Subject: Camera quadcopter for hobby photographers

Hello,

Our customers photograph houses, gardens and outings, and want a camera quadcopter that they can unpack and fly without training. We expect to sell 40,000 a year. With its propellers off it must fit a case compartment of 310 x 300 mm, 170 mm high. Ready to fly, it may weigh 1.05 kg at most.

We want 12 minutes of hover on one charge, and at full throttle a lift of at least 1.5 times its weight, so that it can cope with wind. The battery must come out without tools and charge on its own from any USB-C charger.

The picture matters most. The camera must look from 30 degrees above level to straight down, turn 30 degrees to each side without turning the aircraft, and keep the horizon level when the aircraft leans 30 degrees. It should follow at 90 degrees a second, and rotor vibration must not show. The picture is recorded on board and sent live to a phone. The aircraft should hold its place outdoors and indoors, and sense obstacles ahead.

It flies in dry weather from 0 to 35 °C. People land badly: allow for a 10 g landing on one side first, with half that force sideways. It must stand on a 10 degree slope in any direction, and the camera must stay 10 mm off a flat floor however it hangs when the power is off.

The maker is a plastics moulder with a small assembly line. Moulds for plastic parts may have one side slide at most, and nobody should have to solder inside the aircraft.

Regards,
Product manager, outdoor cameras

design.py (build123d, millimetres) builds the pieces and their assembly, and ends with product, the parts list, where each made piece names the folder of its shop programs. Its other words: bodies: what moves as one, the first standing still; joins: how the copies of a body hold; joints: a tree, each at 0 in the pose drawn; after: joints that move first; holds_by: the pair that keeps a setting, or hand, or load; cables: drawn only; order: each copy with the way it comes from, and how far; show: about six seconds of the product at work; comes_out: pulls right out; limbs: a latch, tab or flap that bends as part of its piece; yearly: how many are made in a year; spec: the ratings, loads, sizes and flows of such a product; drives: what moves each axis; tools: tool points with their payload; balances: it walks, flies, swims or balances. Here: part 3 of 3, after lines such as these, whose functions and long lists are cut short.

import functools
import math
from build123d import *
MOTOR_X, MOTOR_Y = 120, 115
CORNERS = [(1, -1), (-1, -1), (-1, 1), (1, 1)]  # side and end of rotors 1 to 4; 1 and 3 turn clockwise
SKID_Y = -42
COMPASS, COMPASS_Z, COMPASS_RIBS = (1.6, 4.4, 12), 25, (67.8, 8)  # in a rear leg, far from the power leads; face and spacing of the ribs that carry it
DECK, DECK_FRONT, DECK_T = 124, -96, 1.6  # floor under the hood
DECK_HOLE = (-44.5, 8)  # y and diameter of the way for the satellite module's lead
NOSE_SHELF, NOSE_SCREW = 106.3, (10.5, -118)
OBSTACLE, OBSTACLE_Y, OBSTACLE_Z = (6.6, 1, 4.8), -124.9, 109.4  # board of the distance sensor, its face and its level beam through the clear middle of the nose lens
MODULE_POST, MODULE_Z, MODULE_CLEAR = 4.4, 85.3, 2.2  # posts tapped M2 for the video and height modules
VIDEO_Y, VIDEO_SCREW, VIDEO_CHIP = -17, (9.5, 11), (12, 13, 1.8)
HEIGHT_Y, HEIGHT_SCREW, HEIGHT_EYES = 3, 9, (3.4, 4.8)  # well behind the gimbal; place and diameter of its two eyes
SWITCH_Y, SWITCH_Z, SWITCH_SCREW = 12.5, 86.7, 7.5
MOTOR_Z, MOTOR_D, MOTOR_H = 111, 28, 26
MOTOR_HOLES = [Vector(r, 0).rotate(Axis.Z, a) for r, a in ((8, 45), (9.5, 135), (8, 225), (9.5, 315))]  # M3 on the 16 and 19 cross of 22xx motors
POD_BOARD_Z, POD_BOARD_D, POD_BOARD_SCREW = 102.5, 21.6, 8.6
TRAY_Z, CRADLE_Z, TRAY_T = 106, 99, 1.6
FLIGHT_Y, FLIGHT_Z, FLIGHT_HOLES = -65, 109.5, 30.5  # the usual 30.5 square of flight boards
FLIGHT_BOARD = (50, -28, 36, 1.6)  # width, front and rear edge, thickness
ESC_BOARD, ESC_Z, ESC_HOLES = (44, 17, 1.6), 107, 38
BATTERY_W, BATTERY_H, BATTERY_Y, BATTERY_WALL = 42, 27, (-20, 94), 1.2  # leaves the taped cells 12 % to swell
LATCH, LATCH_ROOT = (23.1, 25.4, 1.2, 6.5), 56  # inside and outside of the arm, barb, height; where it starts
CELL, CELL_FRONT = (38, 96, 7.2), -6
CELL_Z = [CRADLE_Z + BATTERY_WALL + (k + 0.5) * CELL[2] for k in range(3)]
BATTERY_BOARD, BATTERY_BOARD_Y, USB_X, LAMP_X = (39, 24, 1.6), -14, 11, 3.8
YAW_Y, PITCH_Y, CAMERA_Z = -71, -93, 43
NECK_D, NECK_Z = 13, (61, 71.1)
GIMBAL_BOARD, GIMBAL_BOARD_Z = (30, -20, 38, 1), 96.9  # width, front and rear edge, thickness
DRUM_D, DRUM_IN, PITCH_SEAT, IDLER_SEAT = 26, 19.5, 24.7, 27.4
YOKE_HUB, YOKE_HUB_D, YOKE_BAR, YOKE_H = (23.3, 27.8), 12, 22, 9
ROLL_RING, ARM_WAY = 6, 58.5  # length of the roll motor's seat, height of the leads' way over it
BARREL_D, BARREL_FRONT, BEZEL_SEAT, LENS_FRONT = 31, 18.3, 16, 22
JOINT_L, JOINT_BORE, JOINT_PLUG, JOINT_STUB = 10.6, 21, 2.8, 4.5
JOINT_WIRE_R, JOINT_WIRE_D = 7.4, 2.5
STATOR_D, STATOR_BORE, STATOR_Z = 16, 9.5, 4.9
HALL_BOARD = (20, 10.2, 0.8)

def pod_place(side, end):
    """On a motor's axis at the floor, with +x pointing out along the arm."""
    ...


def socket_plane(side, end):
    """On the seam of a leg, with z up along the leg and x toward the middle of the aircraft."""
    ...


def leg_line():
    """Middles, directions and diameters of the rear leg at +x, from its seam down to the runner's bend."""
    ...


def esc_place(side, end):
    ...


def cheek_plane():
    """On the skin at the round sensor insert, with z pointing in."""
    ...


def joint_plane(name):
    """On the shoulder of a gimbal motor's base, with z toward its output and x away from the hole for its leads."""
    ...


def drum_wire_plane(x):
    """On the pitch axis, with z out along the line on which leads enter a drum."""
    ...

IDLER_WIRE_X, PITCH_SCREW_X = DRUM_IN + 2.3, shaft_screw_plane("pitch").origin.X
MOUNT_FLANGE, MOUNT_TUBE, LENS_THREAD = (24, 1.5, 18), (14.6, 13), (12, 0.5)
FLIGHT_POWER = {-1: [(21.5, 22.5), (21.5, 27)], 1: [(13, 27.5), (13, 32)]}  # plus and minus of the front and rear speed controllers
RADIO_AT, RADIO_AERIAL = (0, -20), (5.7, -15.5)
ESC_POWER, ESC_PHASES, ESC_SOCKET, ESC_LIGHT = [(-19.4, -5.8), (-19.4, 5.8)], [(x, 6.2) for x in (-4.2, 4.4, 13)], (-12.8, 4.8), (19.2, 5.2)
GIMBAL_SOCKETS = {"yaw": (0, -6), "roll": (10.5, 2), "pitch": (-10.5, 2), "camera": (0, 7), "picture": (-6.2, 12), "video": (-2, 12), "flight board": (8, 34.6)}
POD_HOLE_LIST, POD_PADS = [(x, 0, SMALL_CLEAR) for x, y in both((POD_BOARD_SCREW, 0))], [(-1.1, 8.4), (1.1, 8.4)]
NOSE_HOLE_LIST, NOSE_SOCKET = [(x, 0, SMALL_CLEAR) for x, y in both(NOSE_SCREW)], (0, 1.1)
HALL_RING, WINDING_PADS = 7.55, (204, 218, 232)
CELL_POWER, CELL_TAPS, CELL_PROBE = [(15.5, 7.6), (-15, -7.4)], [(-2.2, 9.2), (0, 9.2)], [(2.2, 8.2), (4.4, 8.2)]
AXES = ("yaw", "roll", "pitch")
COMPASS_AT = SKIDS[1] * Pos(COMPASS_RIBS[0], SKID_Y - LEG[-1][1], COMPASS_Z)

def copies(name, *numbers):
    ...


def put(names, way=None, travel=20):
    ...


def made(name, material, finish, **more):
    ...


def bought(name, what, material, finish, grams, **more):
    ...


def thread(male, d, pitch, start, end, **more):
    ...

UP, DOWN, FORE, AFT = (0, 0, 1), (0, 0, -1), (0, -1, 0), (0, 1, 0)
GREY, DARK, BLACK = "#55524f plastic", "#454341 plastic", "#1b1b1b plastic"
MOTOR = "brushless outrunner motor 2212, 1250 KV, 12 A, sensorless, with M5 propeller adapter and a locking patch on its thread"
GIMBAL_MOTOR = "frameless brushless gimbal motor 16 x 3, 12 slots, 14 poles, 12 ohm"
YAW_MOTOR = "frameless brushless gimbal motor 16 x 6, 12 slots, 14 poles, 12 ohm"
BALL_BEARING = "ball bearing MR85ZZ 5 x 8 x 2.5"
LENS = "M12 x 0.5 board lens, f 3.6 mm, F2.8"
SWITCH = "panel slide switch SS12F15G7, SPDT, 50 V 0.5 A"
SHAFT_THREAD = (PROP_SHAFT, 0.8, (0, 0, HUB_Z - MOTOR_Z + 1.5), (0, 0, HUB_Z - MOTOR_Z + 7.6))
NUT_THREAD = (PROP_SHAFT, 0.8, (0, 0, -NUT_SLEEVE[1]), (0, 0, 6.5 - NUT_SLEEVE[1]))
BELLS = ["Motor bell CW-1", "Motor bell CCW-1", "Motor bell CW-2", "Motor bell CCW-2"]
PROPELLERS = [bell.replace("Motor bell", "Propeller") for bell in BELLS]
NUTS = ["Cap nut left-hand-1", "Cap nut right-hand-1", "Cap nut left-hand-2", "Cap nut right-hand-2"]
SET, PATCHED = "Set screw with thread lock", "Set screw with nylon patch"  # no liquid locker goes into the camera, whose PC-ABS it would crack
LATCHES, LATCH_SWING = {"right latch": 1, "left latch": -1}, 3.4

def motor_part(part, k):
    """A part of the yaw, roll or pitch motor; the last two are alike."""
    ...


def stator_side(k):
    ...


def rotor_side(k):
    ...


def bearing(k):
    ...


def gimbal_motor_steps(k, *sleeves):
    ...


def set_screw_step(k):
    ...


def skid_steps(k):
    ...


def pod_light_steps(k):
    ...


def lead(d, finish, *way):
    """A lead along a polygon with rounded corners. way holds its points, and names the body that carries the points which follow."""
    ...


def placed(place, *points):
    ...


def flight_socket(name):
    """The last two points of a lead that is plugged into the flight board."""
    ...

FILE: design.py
def arm_leads(k):
    """Supply and throttle of a speed controller, and its leads to motor and light."""
    side, end = CORNERS[k - 1]
    pod, esc, top = pod_place(side, end), esc_place(side, end), ESC_BOARD[2]
    root = [(side * 30, -22), (side * 39, -4)] if end > 0 else []
    leads = []
    for colour, high, (x, y), hole in zip((RED, BLACK_LEAD), (118.4, 120.8), FLIGHT_POWER[end], ESC_POWER):
        inlet = (side * x, FLIGHT_Y + y)
        leads.append(lead(2.1, colour, (*inlet, FLIGHT_TOP), *((*spot, high) for spot in (inlet, *root)), *placed(esc, (*hole, high - ESC_Z), (*hole, top))))
    leads.append(lead(1.2, SIGNAL, *placed(esc, (*ESC_SOCKET, top + 1.5), (*ESC_SOCKET, 9.5)), *((x + side * 3, y - 2, 115) for x, y in root[::-1]), *flight_socket(f"rotor {k}")))
    for n, (x, y) in enumerate(ESC_PHASES[::-1]):
        high = 113 + 1.35 * n
        leads.append(lead(1.3, BLACK_LEAD, *placed(pod, (-9.6, 1.4 - 1.4 * n, 113), (-13, 1.9 - 1.2 * n, 113), (-20, 5.6, high)), *placed(esc, (x, y, high - ESC_Z), (x, y, top))))
    return leads + [lead(0.8, RED, *placed(pod, (0, POD_PADS[0][1], POD_BOARD_Z + 1), (-2.7, POD_PADS[0][1], 108.2), (-2.7, 15.9, 108.2), (-9, 13.8, 108.8), (-20, 6.6, 110.5)), *placed(esc, (ESC_LIGHT[0] + 9, 4.6, 4), (ESC_LIGHT[0] + 5.6, 4, 9), (*ESC_LIGHT, 9), (*ESC_LIGHT, top + 1.5)))]


def down_a_leg(side, end):
    """From over a leg's socket down its middle."""
    return [socket_plane(side, end).from_local_coords((0, 0, 24)), *((side * p.X, SKID_Y + end * (p.Y - SKID_Y), p.Z) for p in leg_line()[0][:5])]


def gimbal_socket(name, high=1.5):
    """From an upright socket of the gimbal board up to where its lead turns."""
    x, y = GIMBAL_SOCKETS[name]
    return [(x, YAW_Y + y, z) for z in (GIMBAL_BOARD_Z + GIMBAL_BOARD[3] + high, LOOM_TOP)]


def down_the_gimbal(name):
    """Through the gimbal board's slot and the yaw shaft, and along the yaw arm into the roll motor's cap."""
    (x, y), (across, aft) = LOOM[name]
    return [(x, YAW_Y + y, LOOM_TOP), (x, YAW_Y + y, 95), (across, YAW_Y + aft, 89), "yaw link", (across, YAW_Y + aft, ARM_WAY + aft), (across, ROLL_CAP_Y + aft, ARM_WAY + aft)]


def round_the_yoke(name, side):
    """On through the roll shaft, and up over the yoke's bar."""
    across, aft = LOOM[name][1]
    return [(across, ROLL_CAP_Y + aft, CAMERA_Z - aft), "roll link", (across, PITCH_Y + 20.3, CAMERA_Z - aft), (side * 15, PITCH_Y + 20.6, CAMERA_Z + 6.5 - aft)]


def into_the_camera(name):
    """On through the idler's ring, cap and pivot, to the back of the image sensor module."""
    beside, drum = -0.75 * LOOM[name][1][1], drum_wire_plane(0)
    way = [(IDLER_WIRE_X, 19), (IDLER_WIRE_X, JOINT_WIRE_R), (IDLER_SEAT + 1.6, JOINT_WIRE_R), (IDLER_SEAT + 1.6, 0)]
    return [*(drum.from_local_coords((0, 0, r)) + Vector(x, 0, beside) for x, r in way),
            "camera", *((x, PITCH_Y + y, CAMERA_Z + beside) for x, y in ((11.3, 0), (11.3, 12), (2, 12), (2, 8.1)))]


def to_encoder(name):
    return joint_plane(name).from_local_coords((-JOINT_WIRE_R, 0, JOINT_PLUG + HALL_BOARD[2]))


RED, BLACK_LEAD, SIGNAL = "red rubber", "black rubber", "#3a3a3a rubber"
FLIGHT_TOP, ROLL_CAP_Y, PITCH_CAP_X, LOOM_TOP = FLIGHT_Z + FLIGHT_BOARD[3], joint_plane("roll").origin.Y + 3.6, -PITCH_SEAT - 3.8, 103.6
# Where each of the gimbal's leads lies in the board's slot, and in the sleeves, which they fill by half
LOOM = {"roll": ((1.6, -1), (-0.6, -0.6)), "pitch": ((-1.6, 0.8), (-0.6, 0.6)), "camera": ((0, 0.2), (0.6, 0.6)), "picture": ((-3.4, -1), (0.6, -0.6))}
BOARD_BACK = BATTERY_BOARD_Y + BATTERY_BOARD[2]
MIDDLE = CRADLE_Z + BATTERY_H / 2
# Rails
#   11.1 V, 14 A in hover and 50 A with all drives at their peak: three cells, through the battery board's 70 A fuse and the XT60 plug to the flight board; on to the speed controllers, and through a 1.1 A fuse to the gimbal board
#     nothing in the pack can switch it off in the air: its protector opens only the charger's way, and the flight board measures volts and amperes, limits the throttle and lands in time
#   5 V, 1.2 A: converter on the flight board, started by the power switch and held by the controller until the rotors are at rest; feeds lights, video, satellite and height modules, and wakes the speed controllers and the gimbal board
#   3.3 V: a regulator each on the flight board (0.4 A, also for the obstacle sensor and the compass) and the speed controllers; a converter on the gimbal board (0.25 A, for encoders and camera)
# Drives and sensors
#   rotor motors, 12 A: a speed controller each, three phase leads of 0.5 mm2 in FEP; no encoders, no brakes
#   gimbal motors, 0.55 A, and their Hall encoders: drivers and inputs of the gimbal board, a lead of seven cores each, AWG 32 and 0.4 thick, as JST SH plugs take them; those of roll and pitch pass the hollow shafts
# camera: four such cores for its supply and inertial sensor, to the gimbal board, by way of that board to the video module; both pass all three axes
#   obstacle, height, compass and satellite modules and the power switch: a plugged lead each to the flight board, JST SH for 5 V, and the smaller JST SUR for 3.3 V and the switch, so that none fits a socket that would harm it
#   pod lights: a plugged lead each to a speed controller; cell thermistor: battery board
# Each lead is drawn as one line, whatever its cores, without its plug and its slack, and without the silicone that beds it where it passes a hole in its own link
CABLES = [
    *(wire for k in (1, 2, 3, 4) for wire in arm_leads(k)),
    lead(1, RED, (0, NOSE_SCREW[1] + NOSE_SOCKET[1], NOSE_SHELF + 2.5), (0, -107, NOSE_SHELF + 2.5), (28, -99, 112.6), *flight_socket("nose light")),
    lead(1, SIGNAL, *((2.5, OBSTACLE_Y + y, NOSE_SHELF + OBSTACLE[2] - 0.6) for y in (OBSTACLE[1], 4)), (6, -112, 113), (27, -97, 116), *flight_socket("obstacle")),
    lead(1.2, SIGNAL, (0, FLIGHT_Y + 13, DECK + 3.2), (0, DECK_HOLE[0], DECK + 3.2), (0, DECK_HOLE[0], DECK - 4.8), (-6, -62, 118), (-29, -78, 116), *flight_socket("satellite")),
    lead(1, SIGNAL, *flight_socket("compass")[::-1], (-34, -66, 108), (-32.5, -40, 104), (-35, -12, 104), *down_a_leg(-1, 1), (COMPASS_AT * Pos(-COMPASS[0] / 2, 0, COMPASS[2] / 2)).position),
    lead(1.3, SIGNAL, *((GIMBAL_SOCKETS["flight board"][0], YAW_Y + GIMBAL_SOCKETS["flight board"][1] + y, 99.4) for y in (0, 10)), (31, -26, 97), (31, -61, 101), *flight_socket("gimbal")),
    lead(1.2, SIGNAL, (4, HEIGHT_Y, MODULE_Z + 1), (4, HEIGHT_Y, 93), (20, -16, 93), (31, -41, 95), (32.5, -49, 108), *flight_socket("height")),
    lead(1.2, SIGNAL, (-5, VIDEO_Y - 11, MODULE_Z + 1), (-5, VIDEO_Y - 11, 93), (-30, -42, 94), (-30.6, -49, 108), *flight_socket("video")),
    lead(1, RED, (0, SWITCH_Y, SWITCH_Z + 5), (0, SWITCH_Y, 95.6), (-17, 0, 95.6), (-18, -24, 95.6), (-16, -39, 96), (-29.6, -44, 97), (-30.6, -63, 102), *flight_socket("switch")),
    lead(1.1, SIGNAL, (RADIO_AERIAL[0], FLIGHT_Y + RADIO_AERIAL[1], FLIGHT_TOP + 3.6), (22, -98, 114), (30, -100, 101), *down_a_leg(1, -1)),  # the two aerials
    lead(1.1, SIGNAL, (2, VIDEO_Y + 11, MODULE_Z + 1), (2, VIDEO_Y + 11, 95), (24, 5, 95), (36, 7, 100), *down_a_leg(1, 1)),
    lead(1.2, SIGNAL, *gimbal_socket("yaw"), *((3.9, YAW_Y + 1.2, z) for z in (LOOM_TOP, 95)), (JOINT_WIRE_R, YAW_Y, 89), to_encoder("yaw")),
    lead(1.2, SIGNAL, *gimbal_socket("roll"), *down_the_gimbal("roll"), (0, ROLL_CAP_Y + LOOM["roll"][1][1], CAMERA_Z + JOINT_WIRE_R), to_encoder("roll")),
    lead(1.2, SIGNAL, *gimbal_socket("pitch"), *down_the_gimbal("pitch"), *round_the_yoke("pitch", -1), *(drum_wire_plane(PITCH_CAP_X).from_local_coords((0, 0, r)) for r in (18, JOINT_WIRE_R)), to_encoder("pitch")),
    lead(1, SIGNAL, *gimbal_socket("camera"), *down_the_gimbal("camera"), *round_the_yoke("camera", 1), *into_the_camera("camera")),
    lead(0.8, BLACK_LEAD, *gimbal_socket("picture", 0.6), *down_the_gimbal("picture"), *round_the_yoke("picture", 1), *into_the_camera("picture")),
    lead(0.8, BLACK_LEAD, *gimbal_socket("video", 0.6), *((-2, -26, z) for z in (LOOM_TOP, 93)), *((-2, VIDEO_Y + 11, z) for z in (93, MODULE_Z + 1))),
    *(lead(0.25, "copper", body, *(joint_plane(name).from_local_coords(Vector(r, 0, z).rotate(Axis.Z, angle)) for r, z in ((HALL_RING, JOINT_PLUG + HALL_BOARD[2]), (0.43 * STATOR_D, STATOR_Z))))
      for name, body in (("yaw", "frame"), ("roll", "yaw link"), ("pitch", "roll link")) for angle in WINDING_PADS),
    *(lead(3, colour, "battery", (x, BOARD_BACK, MIDDLE + z), (x, CELL_FRONT, MIDDLE + z)) for colour, (x, z) in zip((RED, BLACK_LEAD), CELL_POWER)),
    *(lead(0.8, RED, "battery", *((x, y, height) for y, height in ((BOARD_BACK, MIDDLE + z), (CELL_FRONT - 3.2, MIDDLE + z), (CELL_FRONT - 3.2, joint), (CELL_FRONT, joint))))
      for (x, z), joint in zip(CELL_TAPS, (CELL_Z[2] - CELL[2] / 2, CELL_Z[1] - CELL[2] / 2))),
    *(lead(0.4, BLACK_LEAD, "battery", (x, BOARD_BACK, MIDDLE + z), (x, CELL_FRONT - 0.8, MIDDLE + z)) for x, z in CELL_PROBE),
]

product = {
    "name": "Camera quadcopter drone",
    "yearly": 40000,
    "pieces": {
        **{k: v for name in ("Lower shell", "Upper shell", "Hood", "Nose bezel", "Pod cap", "Skid outer half", "Skid inner half") for k, v in made(name, "PC-ABS", GREY).items()},
        **{k: v for name in ("Leg socket", "Tray", "Gimbal base cover", "Camera front", "Camera rear") for k, v in made(name, "PC-ABS", DARK).items()},
        **made("Battery case bottom", "PC-ABS V0", DARK), **made("Battery case top", "PC-ABS V0", DARK),
        **made("Nose lens", "PC", "#10dcea plastic"), **made("Pod lens", "PC", "#4a4846 plastic"), **made("Sensor insert", "PC", "#343332 plastic"),
        **made("Propeller CW", "PA6-GF30", BLACK), **made("Propeller CCW", "PA6-GF30", BLACK),
        **made("Motor cap", "PA6", GREY), **made("Idler cap", "PA6", GREY), **made("Damper", "silicone", "black rubber"),
        **made("Cap nut left-hand", "aluminium 6061-T6", "black anodised", threads=[thread(False, *NUT_THREAD, left=True)]),
        **made("Cap nut right-hand", "aluminium 6061-T6", "black anodised", threads=[thread(False, *NUT_THREAD)]),

        **made("Damper plate", "aluminium A380", "aluminium"), **{k: v for name in ("Belly plate", "Yaw arm", "Roll yoke") for k, v in made(name, "aluminium A380", "#454341 paint").items()},
        **{k: v for name in ("Gimbal motor base", "Yaw motor base", "Idler pivot", "Pitch collar") for k, v in made(name, "aluminium 6061-T6", "aluminium").items()},
        **made("Gimbal rotor hub", "aluminium 7075-T6", "aluminium"), **made("Yaw rotor hub", "aluminium 7075-T6", "aluminium"),
        **made("Lens bezel", "aluminium 6061-T6", "#4d4b49 anodised"), **made("Lens mount", "aluminium 6061-T6", "black anodised"),
        **{k: v for name in ("Flight", "Speed controller", "Gimbal", "Hall encoder", "Pod light", "Nose light", "Battery") for k, v in made(f"{name} board", "FR4", "green").items()},
        **bought("Motor base", MOTOR, "aluminium", "black anodised", 6.5, threads=[thread(False, 3, 0.5, hole, hole + Vector(0, 0, 3.5)) for hole in MOTOR_HOLES]),
        **bought("Motor windings", MOTOR, "copper on silicon steel", "copper", 20),
        **bought("Motor bell CW", MOTOR, "aluminium and steel", "#8f8880 anodised", 21.5, threads=[thread(True, *SHAFT_THREAD, left=True)]),
        **bought("Motor bell CCW", MOTOR, "aluminium and steel", "#8f8880 anodised", 21.5, threads=[thread(True, *SHAFT_THREAD)]),
        **bought("Motor adapter", MOTOR, "aluminium", "black anodised", 1.6),
        **bought("Gimbal stator", GIMBAL_MOTOR, "copper on silicon steel", "copper", 2.6), **bought("Gimbal magnet ring", GIMBAL_MOTOR, "steel and neodymium", "blackened steel", 2.8),
        **bought("Yaw stator", YAW_MOTOR, "copper on silicon steel", "copper", 4.6), **bought("Yaw magnet ring", YAW_MOTOR, "steel and neodymium", "blackened steel", 5.2),
        **bought("Bearing inner ring", BALL_BEARING, "steel", "steel", 0.15), **bought("Bearing outer ring", BALL_BEARING, "steel", "steel", 0.25),
        **bought("Circlip", "shaft circlip DIN 471 5 x 0.6, groove 4.8 x 0.7", "spring steel", "blackened spring steel", 0.08, flexible=True),
        **bought("Shim", "shim ring 5 x 6 x 0.3, steel", "steel", "steel", 0.02),
        **{k: v for name in ("Yaw", "Shaft", "Idler", "Arm") for k, v in bought(f"{name} sleeve", "cable bush, polyimide tube 3.16 x 3", "polyimide", "#b8741a plastic", 0.02).items()},
        **bought("Battery cell", "lithium polymer pouch cell 723896, 3.7 V, 2.7 Ah, 20 C", "lithium polymer", "aluminium", 56),
        **bought("Cell thermistor", "NTC thermistor 10 kilohm, film type", "epoxy", "black plastic", 0.05),
        **bought("Battery plug", "XT60PW-M power plug, 30 A, 60 A peak", "nylon and brass", "yellow plastic", 3.5),
        **bought("Battery socket", "XT60PB-F power socket, 30 A, 60 A peak", "nylon and brass", "yellow plastic", 3.3),
        **bought("Lens", LENS, "glass and aluminium", "black anodised", 4, threads=[thread(True, *LENS_THREAD, (0, 0, -4), (0, 0, -17))]),
        **bought("Lens glass", LENS, "glass", "clear", 0.1),
        **bought("Image sensor module", "camera module, 1/2.8 inch image sensor with coaxial video output and inertial sensor, 3.3 V 0.5 W", "FR4", "green", 2),
        **bought("Video module", "video encoder and 5 GHz Wi-Fi module with 32 GB of memory, 5 V 2.5 W", "FR4", "zinc steel", 6),
        **bought("Thermal pad", "self-adhesive thermal pad 12 x 13 x 1.2, 3 W/m K", "silicone", "grey rubber", 0.5),
        **bought("Height sensor", "optical flow and time-of-flight sensor module, 5 V 0.2 W", "FR4", "black plastic", 1.5),
        **bought("Obstacle sensor", "infrared distance sensor, 3.3 V 0.1 W", "plastic", "black plastic", 0.4),
        **bought("Satellite module", "GNSS receiver module with patch antenna, 5 V 0.2 W", "ceramic", "#c9b79c plastic", 12),
        **bought("Compass module", "three-axis compass module, 3.3 V 0.01 W", "FR4", "green", 0.15),
        **bought("Power switch body", SWITCH, "steel", "zinc steel", 0.9), **bought("Power switch lever", SWITCH, "POM", "black plastic", 0.1),
        **{name + " screw": {"bought": "TAPPING 2.2x6.5", "finish": "blackened steel"} for name in ("Shell", "Hood", "Socket", "Tray", "Flight board")},
        **{name + " screw": {"bought": "TAPPING 1.7x5", "finish": "blackened steel"} for name in ("Belly", "Leg", "Pod", "Controller")},
        **{name + " screw": {"bought": "ISO7045 M2x4", "finish": "blackened steel"} for name in ("Video", "Height sensor", "Switch")},
        **{name + " screw": {"bought": "TAPPING 1.7x6.5", "finish": "blackened steel"} for name in ("Nose", "Camera", "Lens")},
        "Gimbal base screw": {"bought": "TAPPING 1.7x8"}, **{name: {"bought": "ISO4026 M2x2.5", "finish": "blackened steel"} for name in (SET, PATCHED)},
        "Motor screw": {"bought": "ISO7045 M3x5"},  # tightened to 0.15 N m and locked by a nylon patch, since liquid lockers crack PC-ABS; the patch isn't drawn
    },
    "bodies": {
        "frame": ["Lower shell-1"],
        **{f"rotor {k + 1}": [BELLS[k], f"Motor adapter-{k + 1}", PROPELLERS[k], NUTS[k]] for k in range(4)},
        "yaw link": ["Yaw arm-1", *rotor_side(1), *stator_side(2), "Motor cap-1", "Yaw sleeve-1", "Arm sleeve-1", *copies(SET, 1, 4)],
        "roll link": ["Roll yoke-1", *rotor_side(2), *stator_side(3), "Motor cap-2", "Idler pivot-1", "Idler cap-1", "Bearing inner ring-7", "Shaft sleeve-1", "Idler sleeve-1", *copies(SET, 2, 3, 5)],
        "camera": ["Camera front-1", "Camera rear-1", *rotor_side(3), "Bearing outer ring-7", "Lens bezel-1", "Lens glass-1", "Lens mount-1", "Lens-1", "Image sensor module-1",
                   *copies("Camera screw", 1, 2, 3, 4), *copies("Lens screw", 1, 2), "Pitch collar-1", f"{PATCHED}-1"],
        "switch lever": ["Power switch lever-1"],
        "battery": ["Battery case bottom-1", "Battery case top-1", *copies("Battery cell", 1, 2, 3), "Cell thermistor-1", "Battery board-1", "Battery socket-1"],
    },
    # The welds are ultrasonic, and are drawn as they are after their energy directors have melted
    "joins": [
        ["Nose lens-1", "Nose bezel-1", "weld"], ["Sensor insert-1", "Lower shell-1", "glue"], ["Obstacle sensor-1", "Nose bezel-1", "glue"], ["Satellite module-1", "Upper shell-1", "glue"],
        ["Compass module-1", "Skid outer half-2", "glue"], ["Thermal pad-1", "Belly plate-1", "glue"],
        *([f"Skid inner half-{k}", f"Skid outer half-{k}", "weld"] for k in (1, 2)),
        *(join for k in (1, 2, 3, 4) for join in ([f"Pod cap-{k}", "Lower shell-1", "snap"], [f"Pod lens-{k}", f"Pod cap-{k}", "glue"])),
        *([f"Damper-{k}", plate, "snap"] for k in (1, 2, 3, 4) for plate in ("Damper plate-1", "Tray-1")),
        ["Battery plug-1", "Flight board-1", "solder"], ["Battery socket-1", "Battery board-1", "solder"], ["Battery case top-1", "Battery case bottom-1", "weld"],
        ["Battery cell-1", "Battery case bottom-1", "glue"], ["Battery cell-2", "Battery cell-1", "glue"], ["Battery cell-3", "Battery cell-2", "glue"], ["Cell thermistor-1", "Battery cell-3", "glue"],
        *([part, motor_part("motor base", k), "glue"] for k in (1, 2, 3) for part in stator_side(k)[1:]),
        *([part, motor_part("rotor hub", k), "glue"] for k in (1, 2, 3) for part in (motor_part("magnet ring", k), *copies("Bearing inner ring", 2 * k - 1, 2 * k))),
        ["Yaw motor base-1", "Gimbal base cover-1", "glue"], ["Pitch collar-1", "Camera front-1", "glue"], ["Pitch collar-1", "Camera rear-1", "glue"],
        ["Yaw sleeve-1", "Yaw rotor hub-1", "glue"], ["Shaft sleeve-1", "Gimbal rotor hub-1", "glue"], ["Idler sleeve-1", "Idler pivot-1", "glue"], ["Arm sleeve-1", "Yaw arm-1", "glue"],
        *([f"Circlip-{k}", motor_part("rotor hub", k), "snap"] for k in (1, 2, 3)),
        ["Motor cap-1", "Gimbal motor base-1", "snap"], ["Motor cap-2", "Gimbal motor base-2", "snap"], ["Idler cap-1", "Idler pivot-1", "snap"],
        ["Lens bezel-1", "Camera front-1", "glue"], ["Lens glass-1", "Lens-1", "glue"], ["Lens-1", "Lens mount-1", "glue"],  # a drop on the thread locks the focus
    ],
    "joints": [
        *({"name": f"rotor {k + 1}", "type": "hinge", "on": "frame", "moves": f"rotor {k + 1}", "at": [side * MOTOR_X, end * MOTOR_Y, MOTOR_Z], "axis": UP} for k, (side, end) in enumerate(CORNERS)),
        {"name": "yaw", "type": "hinge", "on": "frame", "moves": "yaw link", "at": [0, YAW_Y, NECK_Z[1]], "axis": UP, "range": [-30, 30]},
        {"name": "roll", "type": "hinge", "on": "yaw link", "moves": "roll link", "at": [0, PITCH_Y + YOKE_HUB[1], CAMERA_Z], "axis": AFT, "range": [-30, 30]},
        {"name": "pitch", "type": "hinge", "on": "roll link", "moves": "camera", "at": [0, PITCH_Y, CAMERA_Z], "axis": [1, 0, 0], "range": [-30, 90]},
        {"name": "power switch", "type": "slide", "on": "frame", "moves": "switch lever", "at": [0, SWITCH_Y, SWITCH_Z], "axis": [1, 0, 0], "range": [0, 3],
         "holds_by": ["Power switch body-1", "Power switch lever-1"]},
        {"name": "battery", "type": "slide", "on": "frame", "moves": "battery", "at": [0, BATTERY_Y[1], MIDDLE], "axis": AFT, "range": [0, 125], "comes_out": True,  # it is charged outside the aircraft
         "after": {name: LATCH_SWING for name in LATCHES}, "holds_by": ["Battery case bottom-1", "Lower shell-1"]},
    ],
    "limbs": [{"name": name, "of": "Battery case bottom-1", "box": [[side * LATCH[1] - 3, LATCH_ROOT + 1.6, -2 - LATCH[3]], [side * LATCH[1] + 3, BATTERY_Y[1], 0]],
               "at": [side * (LATCH[0] + LATCH[1]) / 2, LATCH_ROOT + 1.6, MIDDLE - 1 - LATCH[3] / 2], "axis": [0, 0, side], "range": [0, LATCH_SWING]} for name, side in LATCHES.items()],
    # Rotors: 10 and 12 A at 7.6 mN m an ampere; on a full battery they turn at 12,000 rpm and lift 2.0 times the weight, and they hover at 8,400 rpm
    # Gimbal: the unbalanced camera asks 1.6 mN m of roll, 1.3 of pitch, and 5 mN m of yaw at a lean of 30 degrees
    "drives": [
        *({"joint": f"rotor {k + 1}", "by": [f"Motor windings-{k + 1}", BELLS[k]], "rated": 0.072, "peak": 0.087, "speed": 72000, "brake": False} for k in range(4)),
        *({"joint": name, "by": [motor_part("stator", k), motor_part("magnet ring", k)], "rated": rated, "peak": 2 * rated, "speed": 90, "brake": False}
          for k, (name, rated) in enumerate(zip(AXES, (0.01, 0.006, 0.006)), 1)),
    ],
    "tools": [{"on": "Lens bezel-1", "at": [0, PITCH_Y - LENS_FRONT + 2, CAMERA_Z], "payload_kg": 0}],  # the camera itself is the payload
    "balances": True,
    "cables": CABLES,
    "order": [
        put("Lower shell-1"), *skid_steps(1), *skid_steps(2),
        put("Sensor insert-1", cheek_plane().z_dir, 10),
        {"group": "nose", "steps": [put("Nose bezel-1"), put("Nose lens-1", AFT, 25), put("Obstacle sensor-1", UP, 10)]}, put("@nose", UP), put("Nose light board-1", UP), put(copies("Nose screw", 1, 2), UP),
        {"group": "gimbal mount", "steps": [put("Damper plate-1"), put("Gimbal board-1", UP), put(copies("Damper", 1, 2, 3, 4), UP), put("Tray-1", UP)]},
        put("@gimbal mount", UP, 40), put(copies("Tray screw", *range(1, 9)), UP),
        {"group": "belly", "steps": [
            put("Belly plate-1"), put("Height sensor-1", UP), put(copies("Height sensor screw", 1, 2), UP), put("Thermal pad-1", UP), put("Video module-1", UP), put(copies("Video screw", 1, 2), UP),
            put(["Power switch body-1", "Power switch lever-1"], UP), put(copies("Switch screw", 1, 2), UP)]},
        put("@belly", DOWN, 30), put(copies("Belly screw", 1, 2, 3, 4), DOWN),
        {"group": "gimbal", "steps": [
            put("Roll yoke-1"),
            {"group": "camera", "steps": [
                put("Camera front-1"), {"group": "optics", "steps": [put("Lens mount-1"), put(["Lens-1", "Lens glass-1"], FORE, 15)]}, put("@optics", AFT, 25), put("Image sensor module-1", AFT), put(copies("Lens screw", 1, 2), AFT),
                put(bearing(7), AFT, 10), put("Pitch collar-1", AFT, 15), put("Camera rear-1", AFT), put(copies("Camera screw", 1, 2, 3, 4), AFT, 25), put("Lens bezel-1", FORE, 10)]},
            put("@camera", FORE, 40), gimbal_motor_steps(3), put("@pitch motor", (-1, 0, 0)), set_screw_step(2), put(f"{PATCHED}-1", AFT, 26), put("Idler pivot-1", (1, 0, 0)), set_screw_step(3), put("Idler sleeve-1", (1, 0, 0)),
            {"group": "yaw link", "steps": [put("Yaw arm-1"), put("Arm sleeve-1", AFT, 10), gimbal_motor_steps(2, "Shaft sleeve-1"), put("@roll motor", AFT, 30), set_screw_step(1)]},
            put("@yaw link", AFT, 25), set_screw_step(5),
            {"group": "gimbal base", "steps": [put("Gimbal base cover-1"), gimbal_motor_steps(1, "Yaw sleeve-1"), put("@yaw motor", UP, 35)]}, put("@gimbal base", UP, 15), set_screw_step(4),
            # With the caps still off, the leads are threaded by their crimped contacts, which then click into their plugs; the gimbal is tested as a finished unit
            put("Motor cap-1", AFT, 15), put("Motor cap-2", (-1, 0, 0), 8), put("Idler cap-1", (1, 0, 0), 8)]},
        # It goes up through the belly, its plugs first; they and its three screws are reached through the tray's window, and it comes off the same way
        put("@gimbal", DOWN, 20), put(copies("Gimbal base screw", 1, 2, 3), UP),
        # Motors, speed controllers and flight board are soldered into one loom on the bench and laid in from above; nothing is soldered in the shell
        *(put([f"Motor base-{k}", f"Motor windings-{k}", BELLS[k - 1], f"Motor adapter-{k}"], UP) for k in (1, 2, 3, 4)), put(copies("Speed controller board", 1, 2, 3, 4), UP),
        {"group": "flight board", "steps": [put("Flight board-1"), put("Battery plug-1", UP)]}, put("@flight board", UP),
        put(copies("Motor screw", *range(1, 17)), DOWN), put(copies("Controller screw", *range(1, 9)), UP), put(copies("Flight board screw", 1, 2, 3, 4), UP),
        *(step for k in (1, 2, 3, 4) for step in pod_light_steps(k)),  # every other lead is plugged in before the top goes on
        {"group": "top", "steps": [put("Upper shell-1"), put("Satellite module-1", UP), put("Hood-1", UP, 35), put(copies("Hood screw", 1, 2, 3, 4), DOWN)]},
        put("@top", UP, 45), put(copies("Shell screw", *range(1, 13)), DOWN, 35),
        put(PROPELLERS, UP), put(NUTS, UP),
        {"group": "battery", "steps": [
            put("Battery case bottom-1"), *(put(f"Battery cell-{k}", UP) for k in (1, 2, 3)), put("Cell thermistor-1", UP, 8),
            {"group": "battery board", "steps": [put("Battery board-1"), put("Battery socket-1", FORE)]}, put("@battery board", UP, 25), put("Battery case top-1", UP)]},
        put("@battery", AFT, 125),
    ],
    "show": [
        {"move": {"power switch": 3}, "seconds": 0.3}, {"light": True, "seconds": 0.3},
        *({"move": {**{f"rotor {k + 1}": (-1, 1)[k % 2] * 1080 * (n + 1) for k in range(4)}, **look}, "seconds": 1.2, "steady": True} for n, look in enumerate((
            {"yaw": -30, "pitch": 20}, {"yaw": 30, "pitch": -25}, {"yaw": 0, "pitch": 90}, {"pitch": 0, "roll": 25}, {"roll": -15}))),
    ],
    "spec": {"grams": 830,
             "volts": 11.1, "watts": 150, "run_hours": 0.2, "size": [None, None, 151]},
}
